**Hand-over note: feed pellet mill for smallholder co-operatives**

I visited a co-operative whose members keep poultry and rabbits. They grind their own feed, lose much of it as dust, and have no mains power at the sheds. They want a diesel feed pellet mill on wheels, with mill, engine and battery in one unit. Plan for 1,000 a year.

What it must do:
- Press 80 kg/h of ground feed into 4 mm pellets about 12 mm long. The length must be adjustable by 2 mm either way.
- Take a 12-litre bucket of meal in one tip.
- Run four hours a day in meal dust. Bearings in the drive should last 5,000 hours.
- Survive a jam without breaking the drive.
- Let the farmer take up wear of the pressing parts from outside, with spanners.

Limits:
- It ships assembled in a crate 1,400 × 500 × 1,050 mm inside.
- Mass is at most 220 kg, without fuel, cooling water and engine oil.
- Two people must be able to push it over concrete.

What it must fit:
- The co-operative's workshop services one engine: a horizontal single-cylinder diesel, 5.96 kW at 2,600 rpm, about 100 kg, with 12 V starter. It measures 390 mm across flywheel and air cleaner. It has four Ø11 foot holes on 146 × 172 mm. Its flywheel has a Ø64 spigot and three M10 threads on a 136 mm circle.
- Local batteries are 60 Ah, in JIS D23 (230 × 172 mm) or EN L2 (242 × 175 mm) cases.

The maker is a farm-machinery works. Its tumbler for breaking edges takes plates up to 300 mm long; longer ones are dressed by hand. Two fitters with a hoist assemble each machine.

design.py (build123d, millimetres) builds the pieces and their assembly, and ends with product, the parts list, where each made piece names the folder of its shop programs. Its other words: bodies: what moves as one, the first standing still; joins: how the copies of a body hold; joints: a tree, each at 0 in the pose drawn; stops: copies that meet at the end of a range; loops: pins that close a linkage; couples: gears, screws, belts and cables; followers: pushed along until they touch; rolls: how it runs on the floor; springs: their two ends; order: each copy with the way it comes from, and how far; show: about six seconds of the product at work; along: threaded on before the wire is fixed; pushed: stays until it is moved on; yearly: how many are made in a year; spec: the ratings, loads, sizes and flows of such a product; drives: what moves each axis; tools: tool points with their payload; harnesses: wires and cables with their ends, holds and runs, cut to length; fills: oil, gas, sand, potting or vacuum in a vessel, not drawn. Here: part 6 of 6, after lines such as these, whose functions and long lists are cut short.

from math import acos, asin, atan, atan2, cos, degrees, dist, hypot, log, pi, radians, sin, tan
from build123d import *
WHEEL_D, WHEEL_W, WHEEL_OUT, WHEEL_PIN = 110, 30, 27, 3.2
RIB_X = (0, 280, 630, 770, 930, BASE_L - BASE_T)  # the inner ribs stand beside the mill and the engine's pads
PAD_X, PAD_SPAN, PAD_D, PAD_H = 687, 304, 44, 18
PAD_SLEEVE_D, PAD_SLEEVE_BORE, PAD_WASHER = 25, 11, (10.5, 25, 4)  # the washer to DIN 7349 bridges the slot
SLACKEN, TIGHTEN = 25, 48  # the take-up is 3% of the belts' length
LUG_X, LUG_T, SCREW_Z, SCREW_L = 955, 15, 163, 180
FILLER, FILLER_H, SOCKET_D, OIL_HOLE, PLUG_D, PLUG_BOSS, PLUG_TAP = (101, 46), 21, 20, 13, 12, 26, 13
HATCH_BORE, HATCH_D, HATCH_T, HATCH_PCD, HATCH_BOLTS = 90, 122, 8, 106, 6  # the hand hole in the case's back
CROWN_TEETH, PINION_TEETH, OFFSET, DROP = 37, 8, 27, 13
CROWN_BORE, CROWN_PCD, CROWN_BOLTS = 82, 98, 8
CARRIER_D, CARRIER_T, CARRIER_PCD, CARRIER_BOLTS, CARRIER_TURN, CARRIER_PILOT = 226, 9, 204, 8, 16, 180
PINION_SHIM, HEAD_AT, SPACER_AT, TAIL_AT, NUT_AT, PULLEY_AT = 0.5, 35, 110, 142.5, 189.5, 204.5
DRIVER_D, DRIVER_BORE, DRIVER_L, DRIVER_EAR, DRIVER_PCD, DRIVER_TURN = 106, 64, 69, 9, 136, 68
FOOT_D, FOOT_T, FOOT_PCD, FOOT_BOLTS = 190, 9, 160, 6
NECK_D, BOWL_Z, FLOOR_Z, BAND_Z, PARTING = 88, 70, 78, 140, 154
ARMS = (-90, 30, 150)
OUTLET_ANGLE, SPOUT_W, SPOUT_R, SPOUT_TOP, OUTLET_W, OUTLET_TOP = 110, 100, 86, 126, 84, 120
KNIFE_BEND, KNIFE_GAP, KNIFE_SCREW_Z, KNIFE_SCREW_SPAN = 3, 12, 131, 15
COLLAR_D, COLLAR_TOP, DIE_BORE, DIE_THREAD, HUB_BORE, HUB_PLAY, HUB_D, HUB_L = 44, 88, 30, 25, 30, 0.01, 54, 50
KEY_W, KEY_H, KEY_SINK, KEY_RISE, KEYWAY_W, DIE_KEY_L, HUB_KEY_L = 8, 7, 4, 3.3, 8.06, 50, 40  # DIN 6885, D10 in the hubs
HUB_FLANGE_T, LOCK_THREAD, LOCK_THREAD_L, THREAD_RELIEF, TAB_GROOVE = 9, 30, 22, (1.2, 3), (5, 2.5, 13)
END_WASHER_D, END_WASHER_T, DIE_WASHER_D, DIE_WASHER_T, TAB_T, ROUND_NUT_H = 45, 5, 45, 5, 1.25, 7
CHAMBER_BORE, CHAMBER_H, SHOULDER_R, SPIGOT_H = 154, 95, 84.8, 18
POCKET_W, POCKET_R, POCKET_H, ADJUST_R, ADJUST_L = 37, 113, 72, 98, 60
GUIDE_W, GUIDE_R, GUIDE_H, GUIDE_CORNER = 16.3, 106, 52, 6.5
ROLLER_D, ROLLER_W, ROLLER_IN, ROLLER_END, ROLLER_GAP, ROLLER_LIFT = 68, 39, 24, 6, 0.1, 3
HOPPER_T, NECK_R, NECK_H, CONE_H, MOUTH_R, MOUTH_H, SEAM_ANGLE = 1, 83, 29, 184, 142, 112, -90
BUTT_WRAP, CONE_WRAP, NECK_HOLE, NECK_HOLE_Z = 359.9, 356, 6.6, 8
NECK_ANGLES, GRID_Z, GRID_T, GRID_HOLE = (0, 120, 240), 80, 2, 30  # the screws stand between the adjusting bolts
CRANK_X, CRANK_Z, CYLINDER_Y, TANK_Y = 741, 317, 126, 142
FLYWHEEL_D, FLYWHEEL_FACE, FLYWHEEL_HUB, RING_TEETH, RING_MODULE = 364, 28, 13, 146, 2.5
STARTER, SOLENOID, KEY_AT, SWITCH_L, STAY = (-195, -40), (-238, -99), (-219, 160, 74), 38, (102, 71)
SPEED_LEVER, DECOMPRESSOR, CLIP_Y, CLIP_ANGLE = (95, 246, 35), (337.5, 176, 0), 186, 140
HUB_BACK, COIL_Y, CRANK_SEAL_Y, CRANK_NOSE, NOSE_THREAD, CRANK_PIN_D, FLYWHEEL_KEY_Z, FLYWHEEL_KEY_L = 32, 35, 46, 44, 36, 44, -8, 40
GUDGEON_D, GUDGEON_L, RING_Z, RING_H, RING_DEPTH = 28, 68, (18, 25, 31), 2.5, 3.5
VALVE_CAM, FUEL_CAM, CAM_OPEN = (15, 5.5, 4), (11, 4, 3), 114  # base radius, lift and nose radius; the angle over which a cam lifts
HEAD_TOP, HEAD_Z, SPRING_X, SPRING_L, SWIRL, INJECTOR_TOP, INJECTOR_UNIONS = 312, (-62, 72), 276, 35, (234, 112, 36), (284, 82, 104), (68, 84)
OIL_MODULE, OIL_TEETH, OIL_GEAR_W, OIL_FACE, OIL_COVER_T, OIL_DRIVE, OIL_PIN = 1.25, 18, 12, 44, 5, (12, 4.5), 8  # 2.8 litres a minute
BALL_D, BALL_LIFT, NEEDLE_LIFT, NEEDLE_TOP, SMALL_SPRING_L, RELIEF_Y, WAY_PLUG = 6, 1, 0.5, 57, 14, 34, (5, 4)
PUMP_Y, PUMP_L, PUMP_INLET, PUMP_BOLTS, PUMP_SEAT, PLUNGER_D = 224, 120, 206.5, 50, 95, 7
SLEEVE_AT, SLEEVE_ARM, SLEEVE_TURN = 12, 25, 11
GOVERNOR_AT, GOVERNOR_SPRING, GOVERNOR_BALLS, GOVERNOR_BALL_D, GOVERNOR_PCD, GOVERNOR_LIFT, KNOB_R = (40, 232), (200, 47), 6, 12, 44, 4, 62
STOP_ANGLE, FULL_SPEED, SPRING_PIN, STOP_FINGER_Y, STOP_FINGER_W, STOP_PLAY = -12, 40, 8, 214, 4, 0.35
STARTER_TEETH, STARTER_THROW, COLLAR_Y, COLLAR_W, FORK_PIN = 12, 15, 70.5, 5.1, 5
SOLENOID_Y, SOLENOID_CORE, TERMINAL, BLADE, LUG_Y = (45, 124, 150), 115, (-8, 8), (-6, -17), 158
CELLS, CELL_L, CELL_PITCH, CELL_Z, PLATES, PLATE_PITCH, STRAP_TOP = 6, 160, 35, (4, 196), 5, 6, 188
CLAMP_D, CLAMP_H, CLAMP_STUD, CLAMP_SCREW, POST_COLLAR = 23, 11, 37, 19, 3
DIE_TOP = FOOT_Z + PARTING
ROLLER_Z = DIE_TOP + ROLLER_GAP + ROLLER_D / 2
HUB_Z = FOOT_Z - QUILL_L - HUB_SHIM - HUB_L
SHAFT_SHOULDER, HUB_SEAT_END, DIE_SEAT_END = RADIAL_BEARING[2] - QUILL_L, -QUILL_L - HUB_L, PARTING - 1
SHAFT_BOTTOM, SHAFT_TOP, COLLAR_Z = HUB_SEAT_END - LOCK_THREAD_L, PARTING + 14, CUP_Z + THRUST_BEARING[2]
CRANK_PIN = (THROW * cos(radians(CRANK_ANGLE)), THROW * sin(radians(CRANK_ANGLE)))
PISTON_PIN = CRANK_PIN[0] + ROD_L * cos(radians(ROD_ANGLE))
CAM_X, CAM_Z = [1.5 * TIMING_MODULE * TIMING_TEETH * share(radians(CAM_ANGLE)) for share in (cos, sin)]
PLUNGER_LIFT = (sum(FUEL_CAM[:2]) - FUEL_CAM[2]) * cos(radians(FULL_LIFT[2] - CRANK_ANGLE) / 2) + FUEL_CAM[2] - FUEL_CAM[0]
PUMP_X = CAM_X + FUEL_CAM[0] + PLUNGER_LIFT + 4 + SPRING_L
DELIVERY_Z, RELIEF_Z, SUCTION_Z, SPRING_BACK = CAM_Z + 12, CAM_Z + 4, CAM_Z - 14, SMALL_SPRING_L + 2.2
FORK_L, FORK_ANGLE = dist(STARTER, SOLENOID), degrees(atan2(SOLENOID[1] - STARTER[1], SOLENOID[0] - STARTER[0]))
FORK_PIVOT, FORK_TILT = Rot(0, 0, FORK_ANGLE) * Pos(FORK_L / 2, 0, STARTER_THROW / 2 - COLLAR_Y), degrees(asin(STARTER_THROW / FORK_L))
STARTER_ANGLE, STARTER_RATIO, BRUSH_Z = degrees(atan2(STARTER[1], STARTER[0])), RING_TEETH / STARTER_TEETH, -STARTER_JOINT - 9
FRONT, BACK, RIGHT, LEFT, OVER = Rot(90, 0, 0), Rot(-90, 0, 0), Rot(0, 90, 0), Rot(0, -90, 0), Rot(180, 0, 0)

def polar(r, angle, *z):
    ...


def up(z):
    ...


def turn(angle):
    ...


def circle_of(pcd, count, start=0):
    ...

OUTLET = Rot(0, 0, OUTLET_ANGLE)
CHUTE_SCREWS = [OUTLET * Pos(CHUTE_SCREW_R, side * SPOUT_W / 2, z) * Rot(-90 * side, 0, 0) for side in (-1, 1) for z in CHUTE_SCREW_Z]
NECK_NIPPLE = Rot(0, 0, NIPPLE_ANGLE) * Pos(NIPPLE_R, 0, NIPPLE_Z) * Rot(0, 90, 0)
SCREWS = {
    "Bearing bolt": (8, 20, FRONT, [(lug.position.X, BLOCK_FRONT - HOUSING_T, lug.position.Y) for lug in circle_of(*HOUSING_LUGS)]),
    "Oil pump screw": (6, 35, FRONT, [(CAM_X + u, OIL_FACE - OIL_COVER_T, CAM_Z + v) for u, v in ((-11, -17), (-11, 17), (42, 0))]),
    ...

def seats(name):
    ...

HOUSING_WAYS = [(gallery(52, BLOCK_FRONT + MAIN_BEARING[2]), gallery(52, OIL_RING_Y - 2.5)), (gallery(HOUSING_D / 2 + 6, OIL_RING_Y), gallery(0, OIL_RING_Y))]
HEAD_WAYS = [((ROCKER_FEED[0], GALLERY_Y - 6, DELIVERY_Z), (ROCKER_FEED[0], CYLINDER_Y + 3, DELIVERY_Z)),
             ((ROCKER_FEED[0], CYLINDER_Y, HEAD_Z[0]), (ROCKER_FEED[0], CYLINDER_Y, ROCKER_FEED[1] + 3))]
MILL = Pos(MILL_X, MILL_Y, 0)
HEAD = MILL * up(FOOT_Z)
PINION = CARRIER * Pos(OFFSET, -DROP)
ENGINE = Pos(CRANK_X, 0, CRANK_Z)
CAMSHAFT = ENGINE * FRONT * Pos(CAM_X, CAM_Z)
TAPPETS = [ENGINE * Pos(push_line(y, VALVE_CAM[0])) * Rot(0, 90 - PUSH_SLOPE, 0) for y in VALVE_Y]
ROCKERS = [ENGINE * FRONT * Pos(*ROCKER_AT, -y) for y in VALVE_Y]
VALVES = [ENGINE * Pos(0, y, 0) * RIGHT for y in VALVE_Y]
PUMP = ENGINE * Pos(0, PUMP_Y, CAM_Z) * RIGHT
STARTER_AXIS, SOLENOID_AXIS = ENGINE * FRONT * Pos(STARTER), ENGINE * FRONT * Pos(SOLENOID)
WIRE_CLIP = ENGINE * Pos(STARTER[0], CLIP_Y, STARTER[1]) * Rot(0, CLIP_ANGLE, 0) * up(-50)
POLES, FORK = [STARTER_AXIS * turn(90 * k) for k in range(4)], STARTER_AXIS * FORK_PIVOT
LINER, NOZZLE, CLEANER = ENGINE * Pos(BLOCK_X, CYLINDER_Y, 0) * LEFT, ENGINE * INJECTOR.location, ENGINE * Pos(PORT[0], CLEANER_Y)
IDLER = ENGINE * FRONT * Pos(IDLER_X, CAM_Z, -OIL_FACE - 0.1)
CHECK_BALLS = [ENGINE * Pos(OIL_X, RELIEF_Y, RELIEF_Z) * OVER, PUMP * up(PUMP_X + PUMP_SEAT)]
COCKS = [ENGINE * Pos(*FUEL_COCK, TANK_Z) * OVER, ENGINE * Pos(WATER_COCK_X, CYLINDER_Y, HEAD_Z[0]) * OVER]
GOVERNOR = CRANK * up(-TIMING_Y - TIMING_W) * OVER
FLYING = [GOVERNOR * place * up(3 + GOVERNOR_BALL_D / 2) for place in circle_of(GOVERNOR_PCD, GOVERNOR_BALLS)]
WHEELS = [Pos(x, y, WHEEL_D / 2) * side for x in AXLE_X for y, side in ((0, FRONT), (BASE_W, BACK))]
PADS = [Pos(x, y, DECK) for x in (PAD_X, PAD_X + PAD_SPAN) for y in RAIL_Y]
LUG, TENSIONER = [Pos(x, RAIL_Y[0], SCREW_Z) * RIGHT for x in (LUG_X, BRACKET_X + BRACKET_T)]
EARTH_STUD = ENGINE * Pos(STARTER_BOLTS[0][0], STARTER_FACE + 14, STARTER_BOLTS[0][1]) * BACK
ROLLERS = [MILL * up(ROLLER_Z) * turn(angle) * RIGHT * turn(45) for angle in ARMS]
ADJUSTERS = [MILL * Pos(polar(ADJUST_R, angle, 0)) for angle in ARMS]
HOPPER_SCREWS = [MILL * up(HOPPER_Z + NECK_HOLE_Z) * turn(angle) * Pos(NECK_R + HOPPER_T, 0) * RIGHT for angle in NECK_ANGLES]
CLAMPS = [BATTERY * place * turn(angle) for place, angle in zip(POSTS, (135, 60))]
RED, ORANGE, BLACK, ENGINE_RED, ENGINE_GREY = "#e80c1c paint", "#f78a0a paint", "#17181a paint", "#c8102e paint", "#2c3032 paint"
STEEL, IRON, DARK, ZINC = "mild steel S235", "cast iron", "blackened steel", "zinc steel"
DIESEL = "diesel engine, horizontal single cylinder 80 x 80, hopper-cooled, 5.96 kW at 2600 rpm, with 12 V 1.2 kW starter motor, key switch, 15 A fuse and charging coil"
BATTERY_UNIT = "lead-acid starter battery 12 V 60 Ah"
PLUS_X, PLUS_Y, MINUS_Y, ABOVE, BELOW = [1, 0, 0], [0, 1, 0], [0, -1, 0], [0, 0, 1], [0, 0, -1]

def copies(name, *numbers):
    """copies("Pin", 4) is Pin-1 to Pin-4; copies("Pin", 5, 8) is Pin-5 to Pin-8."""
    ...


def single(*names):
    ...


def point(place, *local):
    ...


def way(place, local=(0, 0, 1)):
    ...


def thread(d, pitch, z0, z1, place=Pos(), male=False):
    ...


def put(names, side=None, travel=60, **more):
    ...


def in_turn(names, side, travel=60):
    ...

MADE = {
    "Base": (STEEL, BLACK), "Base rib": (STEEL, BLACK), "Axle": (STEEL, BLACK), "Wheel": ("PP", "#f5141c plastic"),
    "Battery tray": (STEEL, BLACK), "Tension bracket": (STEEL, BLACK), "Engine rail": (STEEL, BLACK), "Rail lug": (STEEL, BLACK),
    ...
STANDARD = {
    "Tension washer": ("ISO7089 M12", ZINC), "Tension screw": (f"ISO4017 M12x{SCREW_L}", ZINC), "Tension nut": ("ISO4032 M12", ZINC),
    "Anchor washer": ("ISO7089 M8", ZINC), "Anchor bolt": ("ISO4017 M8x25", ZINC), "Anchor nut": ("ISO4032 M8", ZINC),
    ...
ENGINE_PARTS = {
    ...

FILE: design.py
    (DARK, "steel"): {"Head bolt": 120, "Rod bolt": 18, "Weight bolt": 22, "Rocker screw": 6.2, "Flywheel nut": 140, "Silencer nut": 2.4, "Relief plug": 2.7, "Suction plug": 2.7,
                      "Oilway plug": 0.5, "Injector": 120, "Injector cap": 25},
    (DARK, "spring steel"): {"Valve spring": 25, "Pump spring": 16, "Governor spring": 17, "Solenoid spring": 2.1, "Relief spring": 0.1, "Injector spring": 1.8,
                             "Delivery spring": 0.2, "Brush spring": 0.2, "Gudgeon clip": 1.9},
    (DARK, "ferrite"): {"Magnet ring": 52}, (DARK, "graphite"): {"Starter brush": 2.9}, ("black plastic", "bakelite"): {"Brush holder": 1.4, "Commutator hub": 12},
    ("black rubber", "rubber NBR"): {"Crank seal": 10, "Cam seal": 4.5, "Liner seal": 2.6, "Feed hose": 11, "Pump hose": 17, "Leak hose": 9.3, "Strap grommet": 0.7},
    ("black plastic", "PA6-GF30"): {"Fuse holder": 17, "Oil cap": 7.4, "Speed knob": 7.1, "Solenoid cap": 33, "Switch block": 20},
    ("card", "card"): {"Rear gasket": 3.5, "Timing gasket": 1.8, "Valve gasket": 0.6, "Water gasket": 6.6, "Air element": 92, "Fuel element": 8.4},
    ("steel", "steel"): {"Flywheel key": 17, "Main bearing inner": 170, "Main bearing outer": 290, "Connecting rod": 460, "Rod cap": 170, "Gudgeon pin": 220,
                         "Crank gear": 310, "Cam gear": 1020, "Timing key": 5.4, "Camshaft": 940, "Tappet": 78, "Pushrod": 74, "Rocker stand": 91,
                         "Rocker shaft": 46, "Rocker": 37, "Valve": 67, "Valve cap": 15, "Valve collet": 1.9, "Oil gear": 26, "Oil idler": 32, "Check ball": 0.9,
                         "Injection pump": 650, "Pump sleeve": 14, "Pump plunger": 47, "Injector needle": 6.2, "Governor cage": 100, "Governor ball": 7.1,
                         "Governor cone": 79, "Governor lever": 110, "Starter armature": 1010, "Starter pole": 130, "Starter pinion": 320, "Starter fork": 59,
                         "Solenoid plunger": 110, "Counterweight": 1000},
}
ENGINE_COUNTS = {
    "Piston ring": len(RING_Z), "Governor ball": GOVERNOR_BALLS, "Field link": 3, "Oilway plug": 1 + len(HOUSING_WAYS + HEAD_WAYS), **{name: len(seats(name)) for name in SCREWS},
    **dict.fromkeys(("Valve collet", "Starter pole", "Field coil", "Starter brush", "Brush spring", "Brush holder", "Weight bolt"), 4),
    **dict.fromkeys(("Silencer nut", "Main bearing inner", "Main bearing outer", "Rod bolt", "Gudgeon clip", "Liner seal", "Timing key", "Tappet", "Pushrod",
                     "Rocker", "Valve", "Valve guide", "Valve spring", "Valve cap", "Check ball", "Cock", "Cock plug", "Union nut",
                     "Starter bush", "Brush tail", "Counterweight", "Suction plug"), 2),
}
ENGINE_COPIES = [copy for group in ENGINE_PARTS.values() for name in group for copy in copies(name, ENGINE_COUNTS.get(name, 1))]


def bought(name, grams, finish="steel", material="steel", **more):
    return {"bought": name, "finish": finish, "material": material, "grams": grams, **more}


pieces = {
    **{name: {"folder": name.lower().replace(" ", "_"), "material": material, "finish": finish} for name, (material, finish) in MADE.items()},
    **{name: {"bought": size, "finish": finish} for name, (size, finish) in STANDARD.items()},
    **{name: bought(DIESEL, grams, finish, material) for (finish, material), group in ENGINE_PARTS.items() for name, grams in group.items()},
    **{f"{name} bearing {half}": bought(f"taper roller bearing {size}", grams)
       for name, size, weights in (("Head", 30206, (155, 75)), ("Tail", 30205, (100, 50)), ("Thrust", 30207, (220, 110))) for half, grams in zip(("cone", "cup"), weights)},
    **{f"{name} lock washer": bought(f"spring washer DIN 127 B M{d}", grams, DARK, "spring steel")
       for d, grams, names in ((6, 0.8, ("Knife", "Chute", "Hatch", "Hopper")), (8, 1.6, ("Crown", "Shoe", "Ear", "Anchor", "Bar")),
                               (10, 2.5, ("Pad", "Engine", "Stand", "Flywheel", "Earth")))
       for name in names},
    "Engine pad": bought(f"buffer ring {PAD_D}x{PAD_SLEEVE_D}x{PAD_H + 1}, PU 80 Shore A", 22, "#e8203a plastic", "rubber PU"),
    "Pad washer": bought("heavy washer DIN 7349 M10", 13, DARK),
    "Wheel pin": bought("split pin ISO 1234 3.2x45", 1.8, ZINC, set=True),
    "Pinion pin": bought("split pin ISO 1234 4x28", 2.2, ZINC, set=True),
    "Breather": bought("breather plug M12x1.5", 20, RED, threads=[thread(PLUG_D, 1.5, 0, -10, male=True)]),
    "Oil plug": bought("screw plug DIN 910 M12x1.5", 22, ZINC, threads=[thread(PLUG_D, 1.5, 0, -12, male=True)]),
    "Plug washer": bought("copper sealing washer DIN 7603 A 12x16x1.5", 1.1, "copper", "copper"),
    "Pinion shim": bought("shim ring DIN 988 30x42x0.5", 3),
    "Hub shim": bought("shim ring DIN 988 30x42x1", 5),
    "Bearing shim": bought("shim ring DIN 988 50x62x1", 8),
    "Pinion seal": bought("radial shaft seal 35x52x8 NBR", 18, "black rubber", "rubber NBR"),
    "Neck seal": bought("radial shaft seal 35x62x8 NBR", 28, "black rubber", "rubber NBR"),
    "Castle nut": bought("castle nut DIN 935 M16x1.5", 38, DARK, threads=[thread(16, 1.5, 0, 13)]),
    "Belt": bought("cogged V-belt BX 17 x 11, datum length 1590", 260, "#2f3133 rubber", "rubber CR"),
    "Hub key": bought(f"parallel key DIN 6885 A 8x7x{HUB_KEY_L}", 17),
    "Die key": bought(f"parallel key DIN 6885 B 8x7x{DIE_KEY_L}", 22),
    "Shaft nut": bought("slotted round nut KM6 M30x1.5", 43, threads=[thread(LOCK_THREAD, 1.5, 0, ROUND_NUT_H)]),
    "Die nut": bought("slotted round nut KM5 M25x1.5", 30, threads=[thread(DIE_THREAD, 1.5, 0, ROUND_NUT_H)]),
    "Tab washer": bought("lock washer MB5", 6),
    "Grease nipple": bought("grease nipple DIN 71412 A M6", 3, ZINC, threads=[thread(6, 1, 0, -5, male=True)]),
    "Circlip": bought("circlip DIN 471 20x1.2", 2, DARK, "spring steel", flexible=True),
    "Battery": bought(BATTERY_UNIT, 1600, "#303336 plastic", "PP"),
    **{name: bought(BATTERY_UNIT, grams, "#a4a8ac paint", "lead") for name, grams in (("Lead plates", 1050), ("Lead link", 1), ("Lead post", 120))},  # plates with their acid
    "Battery clamp": bought("battery post clamp with M8 stud", 55, ZINC, "brass", threads=[thread(8, 1.25, 16, 5, Pos(CLAMP_STUD, 0), male=True)]),
    "Terminal cap": bought("battery post cap", 3, "#f0303c plastic", "TPE"),
}
pieces["Upper housing"]["threads"] = [*[thread(10, 1.5, POCKET_H, GUIDE_H, Pos(polar(ADJUST_R, angle))) for angle in ARMS],
                                      *[thread(6, 1, NECK_R - 0.3, CHAMBER_BORE / 2, up(CHAMBER_H + NECK_HOLE_Z) * turn(angle) * RIGHT) for angle in NECK_ANGLES]]
pieces["Main shaft"]["threads"] = [thread(DIE_THREAD, 1.5, SHAFT_TOP, DIE_SEAT_END + THREAD_RELIEF[1], male=True),
                                   thread(LOCK_THREAD, 1.5, SHAFT_BOTTOM, HUB_SEAT_END - THREAD_RELIEF[1], male=True)]
pieces["Starter bolt"]["threads"] = [thread(10, 1.5, -SCREWS["Starter bolt"][1], 0, male=True)]
pieces["Starter motor"]["threads"] = [thread(10, 1.5, -8, -22, seat) for seat in seats("Starter bolt")]
pieces["Rail lug"]["threads"] = [thread(12, 1.75, 0, LUG_T)]
pieces["Flywheel"]["threads"] = [thread(10, 1.5, FLYWHEEL_HUB, FLYWHEEL_HUB - 20, place) for place in circle_of(DRIVER_PCD, 3)]

GASES = ((1, "exhaust"), (2, "inlet"))
BALLS = range(1, GOVERNOR_BALLS + 1)
# What lifts, its spring, the spring's foot, and the lift
SPRUNG_VALVES = {
    **{f"{name.lower()} valve": (f"Check ball-{k + 1}", f"{name} spring-1", CHECK_BALLS[k] * up(SPRING_BACK - SMALL_SPRING_L), BALL_LIFT) for k, name in enumerate(("Relief", "Delivery"))},
    "needle": ("Injector needle-1", "Injector spring-1", NOZZLE * up(NEEDLE_TOP), NEEDLE_LIFT),
}
ENGINE_BODIES = {
    "crank": single("Crankshaft", "Flywheel", "Flywheel key", "Flywheel nut", "Ring gear", "Magnet ring", "Crank gear", "Timing key", "Governor cage", "Oilway plug", "Engine pulley")
             + copies("Counterweight", 2) + copies("Weight bolt", 4)
             + copies("Main bearing inner", 2) + copies("Flywheel washer", 3) + copies("Flywheel lock washer", 3) + copies("Flywheel bolt", 3),
    "rod": single("Connecting rod", "Rod cap", "Rod shell", "Cap shell", "Small end bush") + copies("Rod bolt", 2),
    "piston": single("Piston", "Gudgeon pin") + copies("Piston ring", 3) + copies("Gudgeon clip", 2),
    "camshaft": single("Camshaft", "Cam gear", "Oil gear") + ["Timing key-2"], "oil idler": ["Oil idler-1"],
    **{f"{gas} tappet": [f"Tappet-{k}", f"Pushrod-{k}"] for k, gas in GASES},
    **{f"{gas} rocker": [f"Rocker-{k}"] for k, gas in GASES},
    **{f"{gas} valve": [f"Valve-{k}", f"Valve cap-{k}"] + copies("Valve collet", 2 * k - 1, 2 * k) for k, gas in GASES},
    **{f"governor ball {k}": [f"Governor ball-{k}"] for k in BALLS},
    "governor": ["Governor cone-1"], "governor lever": ["Governor lever-1"], "pump sleeve": ["Pump sleeve-1"], "plunger": ["Pump plunger-1"],
    "speed lever": single("Speed lever", "Speed knob"), "decompressor": ["Decompressor-1"], "key": ["Ignition key-1"],
    "fuel cock": ["Cock plug-1"], "water cock": ["Cock plug-2"], **{name: [copy] for name, (copy, *_) in SPRUNG_VALVES.items()},
    "solenoid": ["Solenoid plunger-1"], "fork": ["Starter fork-1"], "starter": single("Starter armature", "Armature winding", "Commutator hub"), "starter pinion": ["Starter pinion-1"],
}
THREE, FOUR = (1, 2, 3), (1, 2, 3, 4)
SHAFT_KEYS = copies("Hub key", 2) + copies("Die key", 2)
CROWN_FASTENERS = copies("Crown lock washer", CROWN_BOLTS) + copies("Crown bolt", CROWN_BOLTS)

bodies = {
    "frame": ["Base-1"],
    "engine": [copy for copy in ENGINE_COPIES if not any(copy in moving for moving in ENGINE_BODIES.values())]
              + copies("Engine rail", 2) + single("Rail lug", "Earth lock washer", "Earth nut")
              + [copy for name in ("Engine pad", "Pad sleeve", "Pad bolt", "Pad washer", "Pad lock washer", "Engine washer", "Engine lock washer", "Engine bolt", "Engine nut")
                 for copy in copies(name, 4)],
    **ENGINE_BODIES,
    "pinion": single("Pinion shaft", "Pinion shim", "Head bearing cone", "Pinion spacer", "Tail bearing cone", "Spline seal", "Splined flange", "Pinion washer",
                     "Castle nut", "Pinion pin", "Mill pulley") + copies("Pulley washer", 4) + copies("Pulley bolt", 4),
    "die": single("Main shaft", "Crown gear", "Crown hub", "Hub shim", "End washer", "Thrust bearing cone", "Lower bearing inner",
                  "Throwing disc", "Die", "Die washer", "Tab washer", "Die nut") + SHAFT_KEYS + CROWN_FASTENERS + copies("Shaft nut", 2),
    "spider": ["Spider-1"] + copies("Roller bearing inner", 6) + copies("Circlip", 3),
    **{f"roller {k}": [f"{name}-{k}" for name in ("Roller", "Roller felt", "Roller spacer", "Roller cover", "Cover felt")]
                      + copies("Roller bearing outer", 2 * k - 1, 2 * k) + copies("Cover screw", 4 * k - 3, 4 * k) for k in THREE},
    **{f"adjuster {k}": [f"Adjusting bolt-{k}"] for k in THREE},
    **{f"lock nut {k}": [f"Lock nut-{k}"] for k in THREE},
    "tension screw": ["Tension screw-1"], "tension nut": ["Tension nut-1"],
    **{f"wheel {k}": [f"Wheel-{k}"] for k in FOUR},
    "knife": ["Knife-1"],
}


def joint(name, kind, on, moves, at, axis, **more):
    return {"name": name, "type": kind, "on": on, "moves": moves, "at": at, "axis": axis, **more}


BACKED_OFF = {f"adjuster {k}": ROLLER_LIFT / 1.5 * 360 for k in THREE}
NUT_RUN = 28 * 360
joints = [
    joint("belt tension", "slide", "frame", "engine", point(PADS[0]), PLUS_X, range=[-SLACKEN, TIGHTEN], holds_by=["Pad sleeve-1", "Base-1"]),
    joint("tension screw", "screw", "engine", "tension screw", point(TENSIONER), [-1, 0, 0], pitch=1.75, range=[-SLACKEN / 1.75 * 360, TIGHTEN / 1.75 * 360],
          holds_by=["Tension nut-1", "Rail lug-1"], after={"tension nut": NUT_RUN}),
    joint("tension nut", "screw", "tension screw", "tension nut", point(LUG, 0, 0, LUG_T), PLUS_X, pitch=1.75, range=[0, NUT_RUN]),
    joint("crank", "hinge", "engine", "crank", point(ENGINE, 0, CYLINDER_Y, 0), MINUS_Y),
    joint("big end", "hinge", "crank", "rod", point(ENGINE, CRANK_PIN[0], CYLINDER_Y, CRANK_PIN[1]), MINUS_Y),
    joint("piston", "slide", "engine", "piston", point(ENGINE, PISTON_PIN, CYLINDER_Y, 0), PLUS_X),
    joint("camshaft", "hinge", "engine", "camshaft", point(CAMSHAFT, 0, 0, -CYLINDER_Y), PLUS_Y),
    *[joint(f"{gas} tappet", "slide", "engine", f"{gas} tappet", point(TAPPETS[k - 1], 0, 0, 30), way(TAPPETS[0]), range=[0, VALVE_CAM[1]]) for k, gas in GASES],
    *[joint(f"{gas} rocker", "hinge", "engine", f"{gas} rocker", point(ROCKERS[k - 1]), MINUS_Y, range=[0, 18.5]) for k, gas in GASES],
    *[joint(f"{gas} valve", "slide", "engine", f"{gas} valve", point(VALVES[k - 1], 0, 0, SPRING_X), [-1, 0, 0], range=[0, 7.3]) for k, gas in GASES],
    joint("oil idler", "hinge", "engine", "oil idler", point(IDLER, 0, 0, -OIL_GEAR_W / 2), MINUS_Y),
    joint("governor", "slide", "crank", "governor", point(GOVERNOR), PLUS_Y, range=[0, GOVERNOR_LIFT], holds_by="load"),
    *[joint(f"governor ball {k}", "slide", "crank", f"governor ball {k}", point(place), way(place, (1, 0, 0)), range=[0, GOVERNOR_LIFT], holds_by="load") for k, place in zip(BALLS, FLYING)],
    joint("governor lever", "hinge", "engine", "governor lever", point(ENGINE, *GOVERNOR_AT, -30), BELOW, range=[0, 6.2]),
    joint("pump sleeve", "hinge", "engine", "pump sleeve", point(PUMP, 0, 0, PUMP_X + SLEEVE_AT), PLUS_X, range=[0, 2 * SLEEVE_TURN + 2]),
    joint("plunger", "slide", "pump sleeve", "plunger", point(PUMP, 0, 0, PUMP_X), PLUS_X, range=[-PLUNGER_LIFT, FUEL_CAM[1] - PLUNGER_LIFT]),
    *[joint(name, "slide", "engine", name, point(foot), way(foot), range=[0, lift], holds_by="load") for name, (_, _, foot, lift) in SPRUNG_VALVES.items()],
    *[joint(name, "hinge", "engine", name, point(COCKS[k - 1], 0, 0, 11), [side, 0, 0], range=[0, 90], holds_by=[f"Cock-{k}", f"Cock plug-{k}"])
      for k, name, side in ((1, "fuel cock", 1), (2, "water cock", -1))],
    joint("key", "hinge", "engine", "key", point(ENGINE, *KEY_AT), PLUS_X, range=[0, 60], holds_by=["Key switch-1", "Ignition key-1"]),
    joint("speed lever", "hinge", "engine", "speed lever", point(ENGINE, *SPEED_LEVER), PLUS_Y, range=[STOP_ANGLE, FULL_SPEED], holds_by=["Speed knob-1", "Gear cover-1"]),
    joint("decompressor", "hinge", "engine", "decompressor", point(ENGINE, *DECOMPRESSOR), MINUS_Y, range=[0, 60], holds_by=["Valve cover-1", "Decompressor-1"]),
    joint("solenoid", "slide", "engine", "solenoid", point(SOLENOID_AXIS, 0, 0, -90), PLUS_Y, range=[0, STARTER_THROW]),
    joint("fork", "hinge", "engine", "fork", point(FORK), way(FORK, (0, 1, 0)), range=[0, 2 * FORK_TILT]),
    joint("starter", "hinge", "engine", "starter", point(STARTER_AXIS, 0, 0, -86), PLUS_Y),
    joint("starter pinion", "slide", "starter", "starter pinion", point(STARTER_AXIS, 0, 0, -50), MINUS_Y, range=[0, STARTER_THROW]),
    joint("pinion", "hinge", "frame", "pinion", point(PINION, 0, 0, SPACER_AT), MINUS_Y),
    joint("die", "hinge", "frame", "die", point(HEAD), BELOW),
    joint("roller gap", "slide", "frame", "spider", point(MILL, 0, 0, ROLLER_Z), ABOVE, range=[-ROLLER_GAP, ROLLER_LIFT], holds_by="load", after=BACKED_OFF),
    *[joint(f"roller {k}", "hinge", "spider", f"roller {k}", point(arm, 0, 0, ROLLER_IN + ROLLER_W / 2), way(arm, (0, 0, -1))) for k, arm in zip(THREE, ROLLERS)],
    # As the flutes wear, the bolts take the spider up to 2 mm further down; the ranges are those of new rollers
    *[joint(f"adjuster {k}", "screw", "frame", f"adjuster {k}", point(place, 0, 0, DIE_TOP + POCKET_H), ABOVE, pitch=1.5, range=[0, ROLLER_LIFT / 1.5 * 360],
            holds_by=[f"Lock nut-{k}", "Upper housing-1"]) for k, place in zip(THREE, ADJUSTERS)],
    *[joint(f"lock nut {k}", "screw", f"adjuster {k}", f"lock nut {k}", point(place, 0, 0, DIE_TOP + POCKET_H), ABOVE, pitch=1.5, range=[0, 720])
      for k, place in zip(THREE, ADJUSTERS)],
    joint("knife", "slide", "frame", "knife", point(HEAD * OUTLET, SPOUT_R, 0, KNIFE_SCREW_Z), ABOVE, range=[-3.3, 2.3], holds_by=["Knife washer-1", "Knife-1"]),
    *[joint(f"wheel {k}", "hinge", "frame", f"wheel {k}", point(place, 0, 0, WHEEL_OUT), PLUS_Y) for k, place in zip(FOUR, WHEELS)],
]

joins = [
    # MAG fillet welds; those of the gear case are oil-tight, and the rail lug has none on its nut's side
    *[[copy, "Base-1", "weld"] for copy in copies("Base rib", len(RIB_X)) + copies("Axle", 2) + ["Battery tray-1"]],
    ["Rail lug-1", "Engine rail-1", "weld"], ["Tray lip-1", "Battery tray-1", "weld"],
    *[[copy, "Battery tray-1", "weld"] for copy in copies("Tray lug", 2)],
    *[[wall, plate, "weld"] for wall in single("Case front", "Case shell") + copies("Stand post", 2) for plate in single("Stand foot", "Stand top")],
    ["Case shell-1", "Case front-1", "weld"], ["Filler neck-1", "Stand top-1", "weld"],
    *[[copy, "Case shell-1", "weld"] for copy in single("Plug boss", "Hatch ring")],
    # TIG seams
    ["Hopper cone-1", "Hopper collar-1", "weld"], ["Hopper band-1", "Hopper cone-1", "weld"], ["Hopper grid-1", "Hopper cone-1", "weld"],
    *[[copy, "Pinion carrier-1", "press"] for copy in single("Head bearing cup", "Tail bearing cup", "Pinion seal")],
    *[[copy, "Pinion shaft-1", "press"] for copy in single("Head bearing cone", "Tail bearing cone")],
    *[[copy, "Lower housing-1", "press"] for copy in single("Thrust bearing cup", "Dust cover", "Neck seal")],
    *[[copy, "Main shaft-1", "press"] for copy in single("Thrust bearing cone", "Lower bearing inner")],
    *[[f"Roller bearing outer-{k}", f"Roller-{(k + 1) // 2}", "press"] for k in range(1, 7)],
    ["Terminal cap-1", "Lead post-2", "press"],
    *[[f"Battery clamp-{k}", f"Lead post-{k}", "clamp"] for k in (1, 2)],
    # Thread-locking compound, which also seals the holes that are tapped through into the gear case
    *[[copy, "Case front-1", "glue"] for copy in copies("Carrier bolt", CARRIER_BOLTS)],
    *[[copy, "Stand top-1", "glue"] for copy in copies("Housing bolt", FOOT_BOLTS)],
    *[[copy, "Splined flange-1", "glue"] for copy in copies("Pulley bolt", 4)],
    *[[f"Cover screw-{k}", f"Roller-{(k + 3) // 4}", "glue"] for k in range(1, 13)],
]


def roller_steps(k):
    """A roller is built up on the bench, slid onto its arm, clipped and closed."""
    out = way(ROLLERS[k - 1])
    first, second = [[f"Roller bearing inner-{n}", f"Roller bearing outer-{n}"] for n in (2 * k - 1, 2 * k)]
    return [{"group": f"roller {k}", "steps": [put(f"Roller-{k}"), *in_turn([f"Roller felt-{k}", first, f"Roller spacer-{k}", second], out)]},
            {"group": f"cover {k}", "steps": [put(f"Roller cover-{k}"), put(f"Cover felt-{k}", out, 20)]},
            *in_turn([f"@roller {k}", f"Circlip-{k}", f"@cover {k}", copies("Cover screw", 4 * k - 3, 4 * k)], out, 90)]


def bearing(name):
    return single(f"{name} bearing cone", f"{name} bearing cup")


def tucked(name, lift, side):
    """Brought in from that side, then along its own axis."""
    return put(name, path=[[0, 0, lift], [round(160 * side[0]), round(160 * side[1]), 0]])


SPINDLE = (single("Lower housing", "Main shaft", "Lower bearing inner", "Lower bearing outer", "Bearing shim", "Hub shim", "Neck seal", "Dust cover", "Shaft felt",
                  "Grease nipple") + bearing("Thrust") + SHAFT_KEYS)
GEAR_END = single("Crown gear", "Crown hub", "End washer") + copies("Shaft nut", 2) + CROWN_FASTENERS
BED_WAYS = ((-1, 0), (0, 1), (0.8, -0.6), (0, 1))
OUTWARD = way(OUTLET, (1, 0, 0))
order = [
    put("Base-1"), put(copies("Base rib", len(RIB_X)), BELOW), put(copies("Axle", 2), BELOW), *in_turn([*single("Battery tray", "Tray lip"), copies("Tray lug", 2)], ABOVE),
    *in_turn(["Tension bracket-1", copies("Anchor washer", 2), copies("Anchor bolt", 2)], ABOVE),
    *[put(copies(name, 2), path=[[0, 0, -18], [-40, 0, 0], [0, 0, -50]]) for name in ("Anchor lock washer", "Anchor nut")],
    put(["Wheel-1", "Wheel-3"], MINUS_Y), put(["Wheel-2", "Wheel-4"], PLUS_Y), put(copies("Wheel pin", 4), way(FRONT * turn(50), (1, 0, 0)), 50),
    {"group": "mill", "steps": [
        put("Stand foot-1"), *in_turn(["Case front-1", "Case shell-1", copies("Stand post", 2), "Stand top-1", "Filler neck-1"], ABOVE, 260),
        put(single("Plug boss", "Hatch ring"), PLUS_Y),
        {"group": "crown", "steps": [put("Crown gear-1"), *in_turn(["Crown hub-1", copies("Crown lock washer", CROWN_BOLTS), copies("Crown bolt", CROWN_BOLTS)], ABOVE)]},
        # On the bench a tube presses the 30207's cone home, with the shaft's collar on a ring anvil; the cup is pressed into the housing by itself
        # A fitting sleeve leads the seal's lip over the shaft's thread, keyseats and shoulder
        {"group": "spindle", "steps": [
            put("Lower housing-1"), *in_turn(single("Neck seal", "Thrust bearing cup"), ABOVE, 130),
            {"group": "main shaft", "steps": [put("Main shaft-1"), put("Thrust bearing cone-1", BELOW, 240)]}, put("@main shaft", ABOVE, 320),
            *in_turn(["Bearing shim-1", single("Lower bearing inner", "Lower bearing outer"), "Hub shim-1"], BELOW, 100),
            {"group": "dust cover", "steps": [put("Dust cover-1"), put("Shaft felt-1", ABOVE, 20)]}, put("@dust cover", ABOVE, 110),
            *[put(f"{name} key-{k}", path=[[side * 10, 0, 0], [0, 0, lift]]) for name, lift in (("Hub", -90), ("Die", 90)) for k, side in ((1, 1), (2, -1))],
            put("Grease nipple-1", way(NECK_NIPPLE))]},
        *in_turn(["Housing gasket-1", "@spindle"], ABOVE, 160),
        # The spindle is held up while the crown passes under the shaft's end
        put("@crown", path=[[0, 0, -45], [0, -220, 0]], aside={copy: [0, 0, 30] for copy in SPINDLE}),
        *[tucked(copy, -25, (0, -1)) for copy in ["End washer-1", *copies("Shaft nut", 2)]],
        {"group": "carrier", "steps": [
            put("Pinion carrier-1"), *in_turn([bearing("Head"), "Pinion shim-1", "Pinion shaft-1"], PLUS_Y, 230),
            *in_turn(["Pinion spacer-1", bearing("Tail"), "Pinion seal-1", "Spline seal-1", "Splined flange-1", "Pinion washer-1", "Castle nut-1"], MINUS_Y, 120),
            put("Pinion pin-1", ABOVE), put("Carrier gasket-1", PLUS_Y)]},
        # The spindle is held 9 mm up while the pinion passes under the crown, then lowered into mesh and bolted
        put("@carrier", MINUS_Y, 120, aside={copy: [0, 0, 9] for copy in SPINDLE + GEAR_END}),
        *in_turn([copies("Carrier washer", CARRIER_BOLTS), copies("Carrier bolt", CARRIER_BOLTS)], MINUS_Y),
        *[tucked(f"{name}-{k + 1}", 24, polar(1, 60 * k)) for name in ("Housing washer", "Housing bolt") for k in range(FOOT_BOLTS)],
        # The hatch is closed once backlash and marking are right
        *in_turn(["Hatch gasket-1", "Hatch cover-1", copies("Hatch lock washer", HATCH_BOLTS), copies("Hatch screw", HATCH_BOLTS), copies("Plug washer", 2), copies("Oil plug", 2)], PLUS_Y),
        *in_turn(["Mill pulley-1", copies("Pulley washer", 4), copies("Pulley bolt", 4)], MINUS_Y), put("Breather-1", ABOVE, 25),
        put("Throwing disc-1", ABOVE, 100), *in_turn(["Knife-1", copies("Knife washer", 2), copies("Knife lock washer", 2), copies("Knife screw", 2)], OUTWARD, 80),
        *in_turn(single("Die", "Die washer", "Tab washer", "Die nut"), ABOVE),
        {"group": "rollers", "steps": [put("Spider-1"), *[step for k in THREE for step in roller_steps(k)]]},
        put("@rollers", ABOVE), put("Upper housing-1", ABOVE, 100), *[tucked(f"Ear {name}-{k + 1}", -56, polar(1, ARMS[k // 2])) for name in ("washer", "bolt") for k in range(6)],
        *in_turn([copies("Ear washer", 7, 12), copies("Ear lock washer", 6), copies("Ear nut", 6), copies("Lock nut", 3), copies("Adjusting bolt", 3)], ABOVE),
        put("Chute-1", OUTWARD), *[put(copies(name, k, k + 1), way(CHUTE_SCREWS[k]), 20) for k in (1, 3) for name in ("Chute lock washer", "Chute screw")]]},
    put("@mill", ABOVE), *in_turn([copies("Stand washer", 4), copies("Stand bolt", 4)], BELOW, 42),
    *[tucked(copy, 30, (0, -1 if k < 3 else 1)) for k in FOUR for copy in (f"Stand washer-{k + 4}", f"Stand lock washer-{k}", f"Stand nut-{k}")],
    {"group": "engine", "steps": [
        put(ENGINE_COPIES),
        {"group": "front rail", "steps": [put("Engine rail-1"), put("Rail lug-1", ABOVE)]},
        *[tucked(f"Engine {name}-{k}", 2, side) for k, side in zip(FOUR, BED_WAYS) for name in ("washer", "lock washer", "nut")],
        *in_turn(["@front rail", "Engine rail-2", copies("Engine bolt", 4)], BELOW),
        *in_turn(["Engine pulley-1", copies("Flywheel washer", 3), copies("Flywheel lock washer", 3), copies("Flywheel bolt", 3)], MINUS_Y, 80)]},
    *in_turn([copies("Pad sleeve", 4), copies("Engine pad", 4), "@engine"], ABOVE, 100),
    *in_turn([copies("Pad washer", 4), copies("Pad lock washer", 4), copies("Pad bolt", 4)], BELOW),
    put(copies("Belt", 2), in_place="wound"), put("Tension nut-1", PLUS_X, 30), *in_turn(single("Tension washer", "Tension screw"), PLUS_X, 190),
    put(["Battery-1"] + copies("Lead plates", 2 * CELLS) + copies("Lead link", CELLS - 1) + copies("Lead post", 2), path=[[6, 0, 0], [0, 0, 70]]),
    *[put(copy, path=[[0, 0, 36], [0, 75, 0], [0, 0, 42], [0, 120, 0]]) for copy in single("Battery shoe", "Shoe washer", "Shoe bolt")],
    *in_turn(["Shoe washer-2", "Shoe lock washer-1", "Shoe nut-1"], BELOW), *in_turn(["Battery bar-1", copies("Bar washer", 2), copies("Bar lock washer", 2), copies("Bar bolt", 2)], ABOVE, 210),
    put(copies("Battery clamp", 2), ABOVE),
    *[put(f"Clamp {name}-{k}", way(place, (0, side, 0)), 22) for k, place in zip((1, 2), CLAMPS) for name, side in (("screw", -1), ("nut", 1))],
    *in_turn([copies("Stud nut", 2), "Terminal cap-1"], ABOVE, 30), *[put(copy, path=[[0, 12, 0], [-40, 0, 40], [0, -120, 0]]) for copy in single("Earth lock washer", "Earth nut")],
    {"group": "hopper", "steps": [put("Hopper collar-1"), *in_turn(single("Hopper cone", "Hopper grid", "Hopper band"), ABOVE, 110)]}, put("@hopper", ABOVE),
    *[put(f"Hopper {name}-{k + 1}", way(place), 30) for k, place in enumerate(HOPPER_SCREWS) for name in ("lock washer", "screw")],
]

# Supply: battery, 12 V 60 Ah, minus to the starter's flange, under a nut on the tail of its upper bolt (25 mm2)
# Key switch: fed from that stud through the 15 A fuse (2.5 mm2); II pulls the solenoid (12 A), I joins the regulator (4 A)
# Charging coil behind the flywheel, 14 V 4 A: two leads to the regulator, which is earthed by its case
# Inside the starter: strap, four field coils in series, two plus brushes, armature, two minus brushes, cap and yoke
harnesses = [
    {"name": "Earth cable", "after": "Clamp nut-2",
     "ends": {"minus": {"on": "Battery clamp-1", "by": "ring M8", "at": point(CLAMPS[0], CLAMP_STUD, 0, 5), "out": [-0.2, 0.98, 0], "row": ABOVE},
              "block": {"on": "Starter motor-1", "by": "ring M10", "at": point(EARTH_STUD), "out": [-0.8, 0, 0.6], "row": PLUS_Y}},
     "runs": [["minus", 245, [384, 140, 346], [422, 156, 358], [466, 104, 366], "block"]],
     "wires": [["0V", "minus.1", "block.1", "25 mm2 black flex", 60]]},
    {"name": "Plus cable", "after": "Clamp nut-2",
     "ends": {"plus": {"on": "Battery clamp-2", "by": "ring M8", "at": point(CLAMPS[1], CLAMP_STUD, 0, 5), "out": [0.8, 0.35, -0.5], "row": ABOVE},
              "stud": {"on": "Solenoid stud-1", "by": "ring M8", "at": point(SOLENOID_AXIS, *TERMINAL, -LUG_Y), "out": [-0.2, 0, 0.98], "row": PLUS_Y}},
     "runs": [["plus", 224, [468, 288, 323], [472, 252, 330], [474, 205, 322], [478, 165, 275], "stud"]],
     "wires": [["+12V", "plus.1", "stud.1", "25 mm2 black flex", 60]]},
    {"name": "Fuse lead",
     "ends": {"stud": {"on": "Solenoid stud-1", "by": "ring M8", "at": point(SOLENOID_AXIS, *TERMINAL, -LUG_Y - 3), "out": [0.95, 0, -0.3], "row": PLUS_Y},
              "fuse": {"on": "Fuse holder-1", "by": "lead", "at": point(ENGINE, -98, CYLINDER_Y + 58, -98), "out": [-1, 0, 0]}},
     "runs": [["stud", 145, "fuse"]],
     "wires": [["+12V", "stud.1", "fuse.1", "2.5 mm2 red", 12]]},
    {"name": "Key loom",
     "ends": {"key": {"on": "Key switch-1", "by": "lead", "at": point(ENGINE, KEY_AT[0] + SWITCH_L, *KEY_AT[1:]), "out": PLUS_X, "row": PLUS_Y, "pitch": 6},
              "fuse": {"on": "Fuse holder-1", "by": "lead", "at": point(ENGINE, -90, CYLINDER_Y + 58, -76), "out": ABOVE},
              "solenoid": {"on": "Solenoid cap-1", "by": "spade 6.3", "at": point(SOLENOID_AXIS, *BLADE, -LUG_Y), "out": PLUS_Y},
              "regulator": {"on": "Regulator-1", "by": "lead", "at": point(ENGINE, -118, CYLINDER_Y + 28, 39), "out": PLUS_Y}},
     "holds": {"fork": {"at": point(ENGINE, -120, 186, 50), "along": BELOW},
               "clip": {"by": "Wire clip-1", "at": point(WIRE_CLIP), "along": way(WIRE_CLIP, (1, 0, 0))}},
     "runs": [["key", 80, "fork"], ["fork", 38, "regulator"], ["fork", 131, "fuse"], ["fork", 125, [555, 186, 331], "clip", 148, [490, 194, 250], "solenoid"]],
     "wires": [["+12V fused", "fuse.1", "key.1", "2.5 mm2 red", 12], ["START", "key.2", "solenoid.1", "2.5 mm2 red", 12],
               ["CHARGE", "regulator.1", "key.3", "2.5 mm2 white", 4]]},
    {"name": "Charging leads",
     "ends": {"coil": {"on": "Bearing housing-1", "by": "lead", "at": point(ENGINE, -48.5, CRANK_SEAL_Y, 0), "out": [-1, 0, 0], "row": PLUS_Y, "pitch": 4},
              "regulator": {"on": "Regulator-1", "by": "lead", "at": point(ENGINE, -120, CYLINDER_Y - 28, 43), "out": MINUS_Y, "row": ABOVE, "pitch": 4}},
     "runs": [{"via": ["coil", 118, "regulator"], "cover": "sleeve"}],
     "wires": [["AC1", "coil.1", "regulator.1", "1 mm2 yellow", 4], ["AC2", "coil.2", "regulator.2", "1 mm2 yellow", 4]]},
]

product = {
    "name": "Diesel flat-die feed pellet mill",
    "yearly": 1000,
    "pieces": pieces,
    "bodies": bodies,
    "joins": joins,
    "joints": joints,
    "stops": [
        *[{"joint": "belt tension", "at": end, "between": ["Pad bolt-1", "Base-1"]} for end in (-SLACKEN, TIGHTEN)],
        {"joint": "roller gap", "at": -ROLLER_GAP, "between": ["Roller-1", "Die-1"]},
        {"joint": "roller gap", "at": ROLLER_LIFT, "between": ["Spider-1", "Adjusting bolt-1"]},
        *[{"joint": "knife", "at": end, "between": ["Knife-1", "Knife screw-1"]} for end in (-3.3, 2.3)],
        *[{"joint": "speed lever", "at": end, "between": ["Speed lever-1", "Gear cover-1"]} for end in (STOP_ANGLE, FULL_SPEED)],
    ],
    "loops": [{"between": ["rod", "piston"], "at": point(ENGINE, PISTON_PIN, CYLINDER_Y, 0), "axis": MINUS_Y},
              *[{"between": [collar, "fork"], "type": "slot", "at": point(FORK * Rot(0, -FORK_TILT, 0), side * FORK_L / 2, 0, 0), "axis": way(FORK, (0, 1, 0)),
                 "along": way(FORK, (1, 0, 0))} for collar, side in (("solenoid", 1), ("starter pinion", -1))]],
    "couples": [
        {"follows": "pinion", "drive": "crank", "between": ["Mill pulley-1", "Engine pulley-1"], "belt": "Belt-1"},
        {"follows": "pinion", "drive": "crank", "between": ["Mill pulley-1", "Engine pulley-1"], "belt": "Belt-2"},
        {"follows": "camshaft", "drive": "crank", "ratio": 0.5, "between": ["Cam gear-1", "Crank gear-1"]},
        {"follows": "oil idler", "drive": "camshaft", "ratio": 1, "between": ["Oil idler-1", "Oil gear-1"]},
        {"follows": "die", "drive": "pinion", "ratio": PINION_TEETH / CROWN_TEETH, "between": ["Crown gear-1", "Pinion shaft-1"]},
        *[{"follows": f"roller {k}", "drive": "die", "ratio": round((2 * ROLLER_IN + ROLLER_W) / ROLLER_D, 3), "between": [f"Roller-{k}", "Die-1"], "friction": True} for k in THREE],
    ],
    "followers": [
        # The belts pull the engine toward the mill until the screw's head bears on the bracket; the pad bolts then clamp the bed, and the screw is locked tight
        {"joint": "belt tension", "between": ["Tension screw-1", "Tension washer-1"], "toward": -1},
        *[{"joint": f"{gas} tappet", "between": [f"Tappet-{k}", "Camshaft-1"], "toward": -1} for k, gas in GASES],
        *[{"joint": f"{gas} rocker", "between": [f"Rocker-{k}", f"Pushrod-{k}"] + ["Decompressor-1"] * (gas == "inlet"), "toward": -1} for k, gas in GASES],
        *[{"joint": f"{gas} valve", "between": [f"Valve-{k}", f"Rocker-{k}"], "toward": -1} for k, gas in GASES],
        *[{"joint": f"governor ball {k}", "between": [f"Governor ball-{k}", "Governor cone-1"], "toward": 1} for k in BALLS],
        {"joint": "governor lever", "between": ["Governor lever-1", "Governor cone-1", "Speed lever-1"], "toward": -1},
        {"joint": "pump sleeve", "between": ["Pump sleeve-1", "Governor lever-1"], "pushed": True},
        {"joint": "plunger", "between": ["Pump plunger-1", "Camshaft-1"], "toward": -1},
    ],
    "springs": [
        *[{"copy": f"Valve spring-{k}", "from": ["engine", point(VALVES[k - 1], 0, 0, SPRING_X)], "to": [f"{gas} valve", point(VALVES[k - 1], 0, 0, SPRING_X + SPRING_L)]}
          for k, gas in GASES],
        {"copy": "Pump spring-1", "from": ["engine", point(PUMP, 0, 0, PUMP_X)], "to": ["plunger", point(PUMP, 0, 0, PUMP_X - SPRING_L)]},
        *[{"copy": spring, "from": ["engine", point(foot, 0, 0, SMALL_SPRING_L)], "to": [name, point(foot)]} for name, (_, spring, foot, _) in SPRUNG_VALVES.items()],
        {"copy": "Solenoid spring-1", "from": ["engine", point(SOLENOID_AXIS, 0, 0, -SOLENOID_CORE)], "to": ["solenoid", point(SOLENOID_AXIS, 0, 0, SPRING_L - SOLENOID_CORE)]},
        {"copy": "Governor spring-1", "from": ["governor lever", point(ENGINE, GOVERNOR_AT[0], *GOVERNOR_SPRING)], "to": ["speed lever", point(ENGINE, SPEED_LEVER[0], *GOVERNOR_SPRING)]},
    ],
    "rolls": {"along": PLUS_X, "wheels": [[f"wheel {k}", f"Wheel-{k}"] for k in FOUR]},
    # 5.96 kW at 2600 rpm; belts 163 : 99 and gears 37 : 8 turn the die at 341 rpm
    "drives": [{"joint": "crank", "by": ["Crankcase-1", "Crankshaft-1"], "rated": 21.9, "peak": 24.5, "speed": 15600, "brake": False},
               {"joint": "starter", "by": ["Starter motor-1", "Starter armature-1"], "rated": 4.8, "peak": 12, "speed": 14400, "brake": False},
               {"joint": "solenoid", "by": ["Solenoid coil-1", "Solenoid plunger-1"], "rated": 80, "peak": 150, "speed": 300, "brake": False}],
    "tools": [{"on": "Die-1", "at": point(MILL, 0, 0, DIE_TOP), "payload_kg": 10.5}],  # a full hopper of meal
    "harnesses": harnesses,
    "order": order,
    "show": [
        {"move": {**BACKED_OFF, "roller gap": ROLLER_LIFT}, "seconds": 0.5},
        {"move": dict.fromkeys([*BACKED_OFF, "roller gap"], 0), "seconds": 0.5},
        {"move": {"speed lever": FULL_SPEED, "key": 60, "solenoid": STARTER_THROW}, "seconds": 0.5},
        {"move": {"crank": 180, "starter": 180 * STARTER_RATIO}, "seconds": 0.6},
        {"move": {"key": 30, "solenoid": 0}, "seconds": 0.15},
        {"move": {"crank": 2200, "governor": GOVERNOR_LIFT - 1}, "seconds": 3.6, "steady": True},
        {"move": {"speed lever": STOP_ANGLE, "key": 0, "governor": 0}, "seconds": 0.4},
    ],
    "fills": [{"in": "Case shell-1", "of": "mineral oil", "litres": 3}],  # hypoid oil 85W-90, up to the level plug
    "spec": {
        "grams": 200000,
        "size": [1240, 440, 950],
        "volts": 12,
        "hot": {"Crankcase-1": 90},
        "mates": [["Main shaft-1", "keyed shaft 30", point(HEAD, 0, 0, COLLAR_TOP), ABOVE], ["Die-1", "keyed hub 30"], ["Crown hub-1", "keyed hub 30"],
                  ["Lower housing-1", "housing seat 6206"], ["Main shaft-1", "shaft seat 6206", point(HEAD, 0, 0, SHAFT_SHOULDER), BELOW],
                  ["Roller-1", "housing seat 6204"], ["Spider-1", "shaft seat 6204"],
                  ["Main shaft-1", "KM 5 thread", point(HEAD, 0, 0, PARTING + DIE_WASHER_T), ABOVE],
                  ["Main shaft-1", "KM 6 thread", point(MILL, 0, 0, HUB_Z - END_WASHER_T), BELOW]],
        "flows": [{"of": "diesel fuel", "in": point(COCKS[0], 0, 0, -3), "out": point(ENGINE, PUMP_INLET, PUMP_Y, CAM_Z + 22), "bore": 3,
                   "open": {"fuel cock": 0}, "shut": {"fuel cock": 90}},
                  {"of": "water", "in": point(COCKS[1], 0, 0, -3), "out": point(COCKS[1], 0, 0, 25), "bore": 3, "open": {"water cock": 90}, "shut": {"water cock": 0}}],
        "work": [{"drive": "crank", "by": "motor", "out": "die", "travel": 47, "newtons": 140000, "rated": 21900}],
        "loads": [{"joint": "die", "newton_metres": 150}, {"joint": "pinion", "newton_metres": 35},
                  {"joint": "oil idler", "newton_metres": 0.5},  # 2.1 cm3 a turn of cold oil at 15 bar
                  *[{"on": f"Roller-{k}", "newtons": 3000, "way": ABOVE} for k in THREE], {"on": "Die-1", "newtons": 9000, "way": BELOW},
                  {"on": "Mill pulley-1", "newtons": 800, "way": PLUS_X}],
    },
}
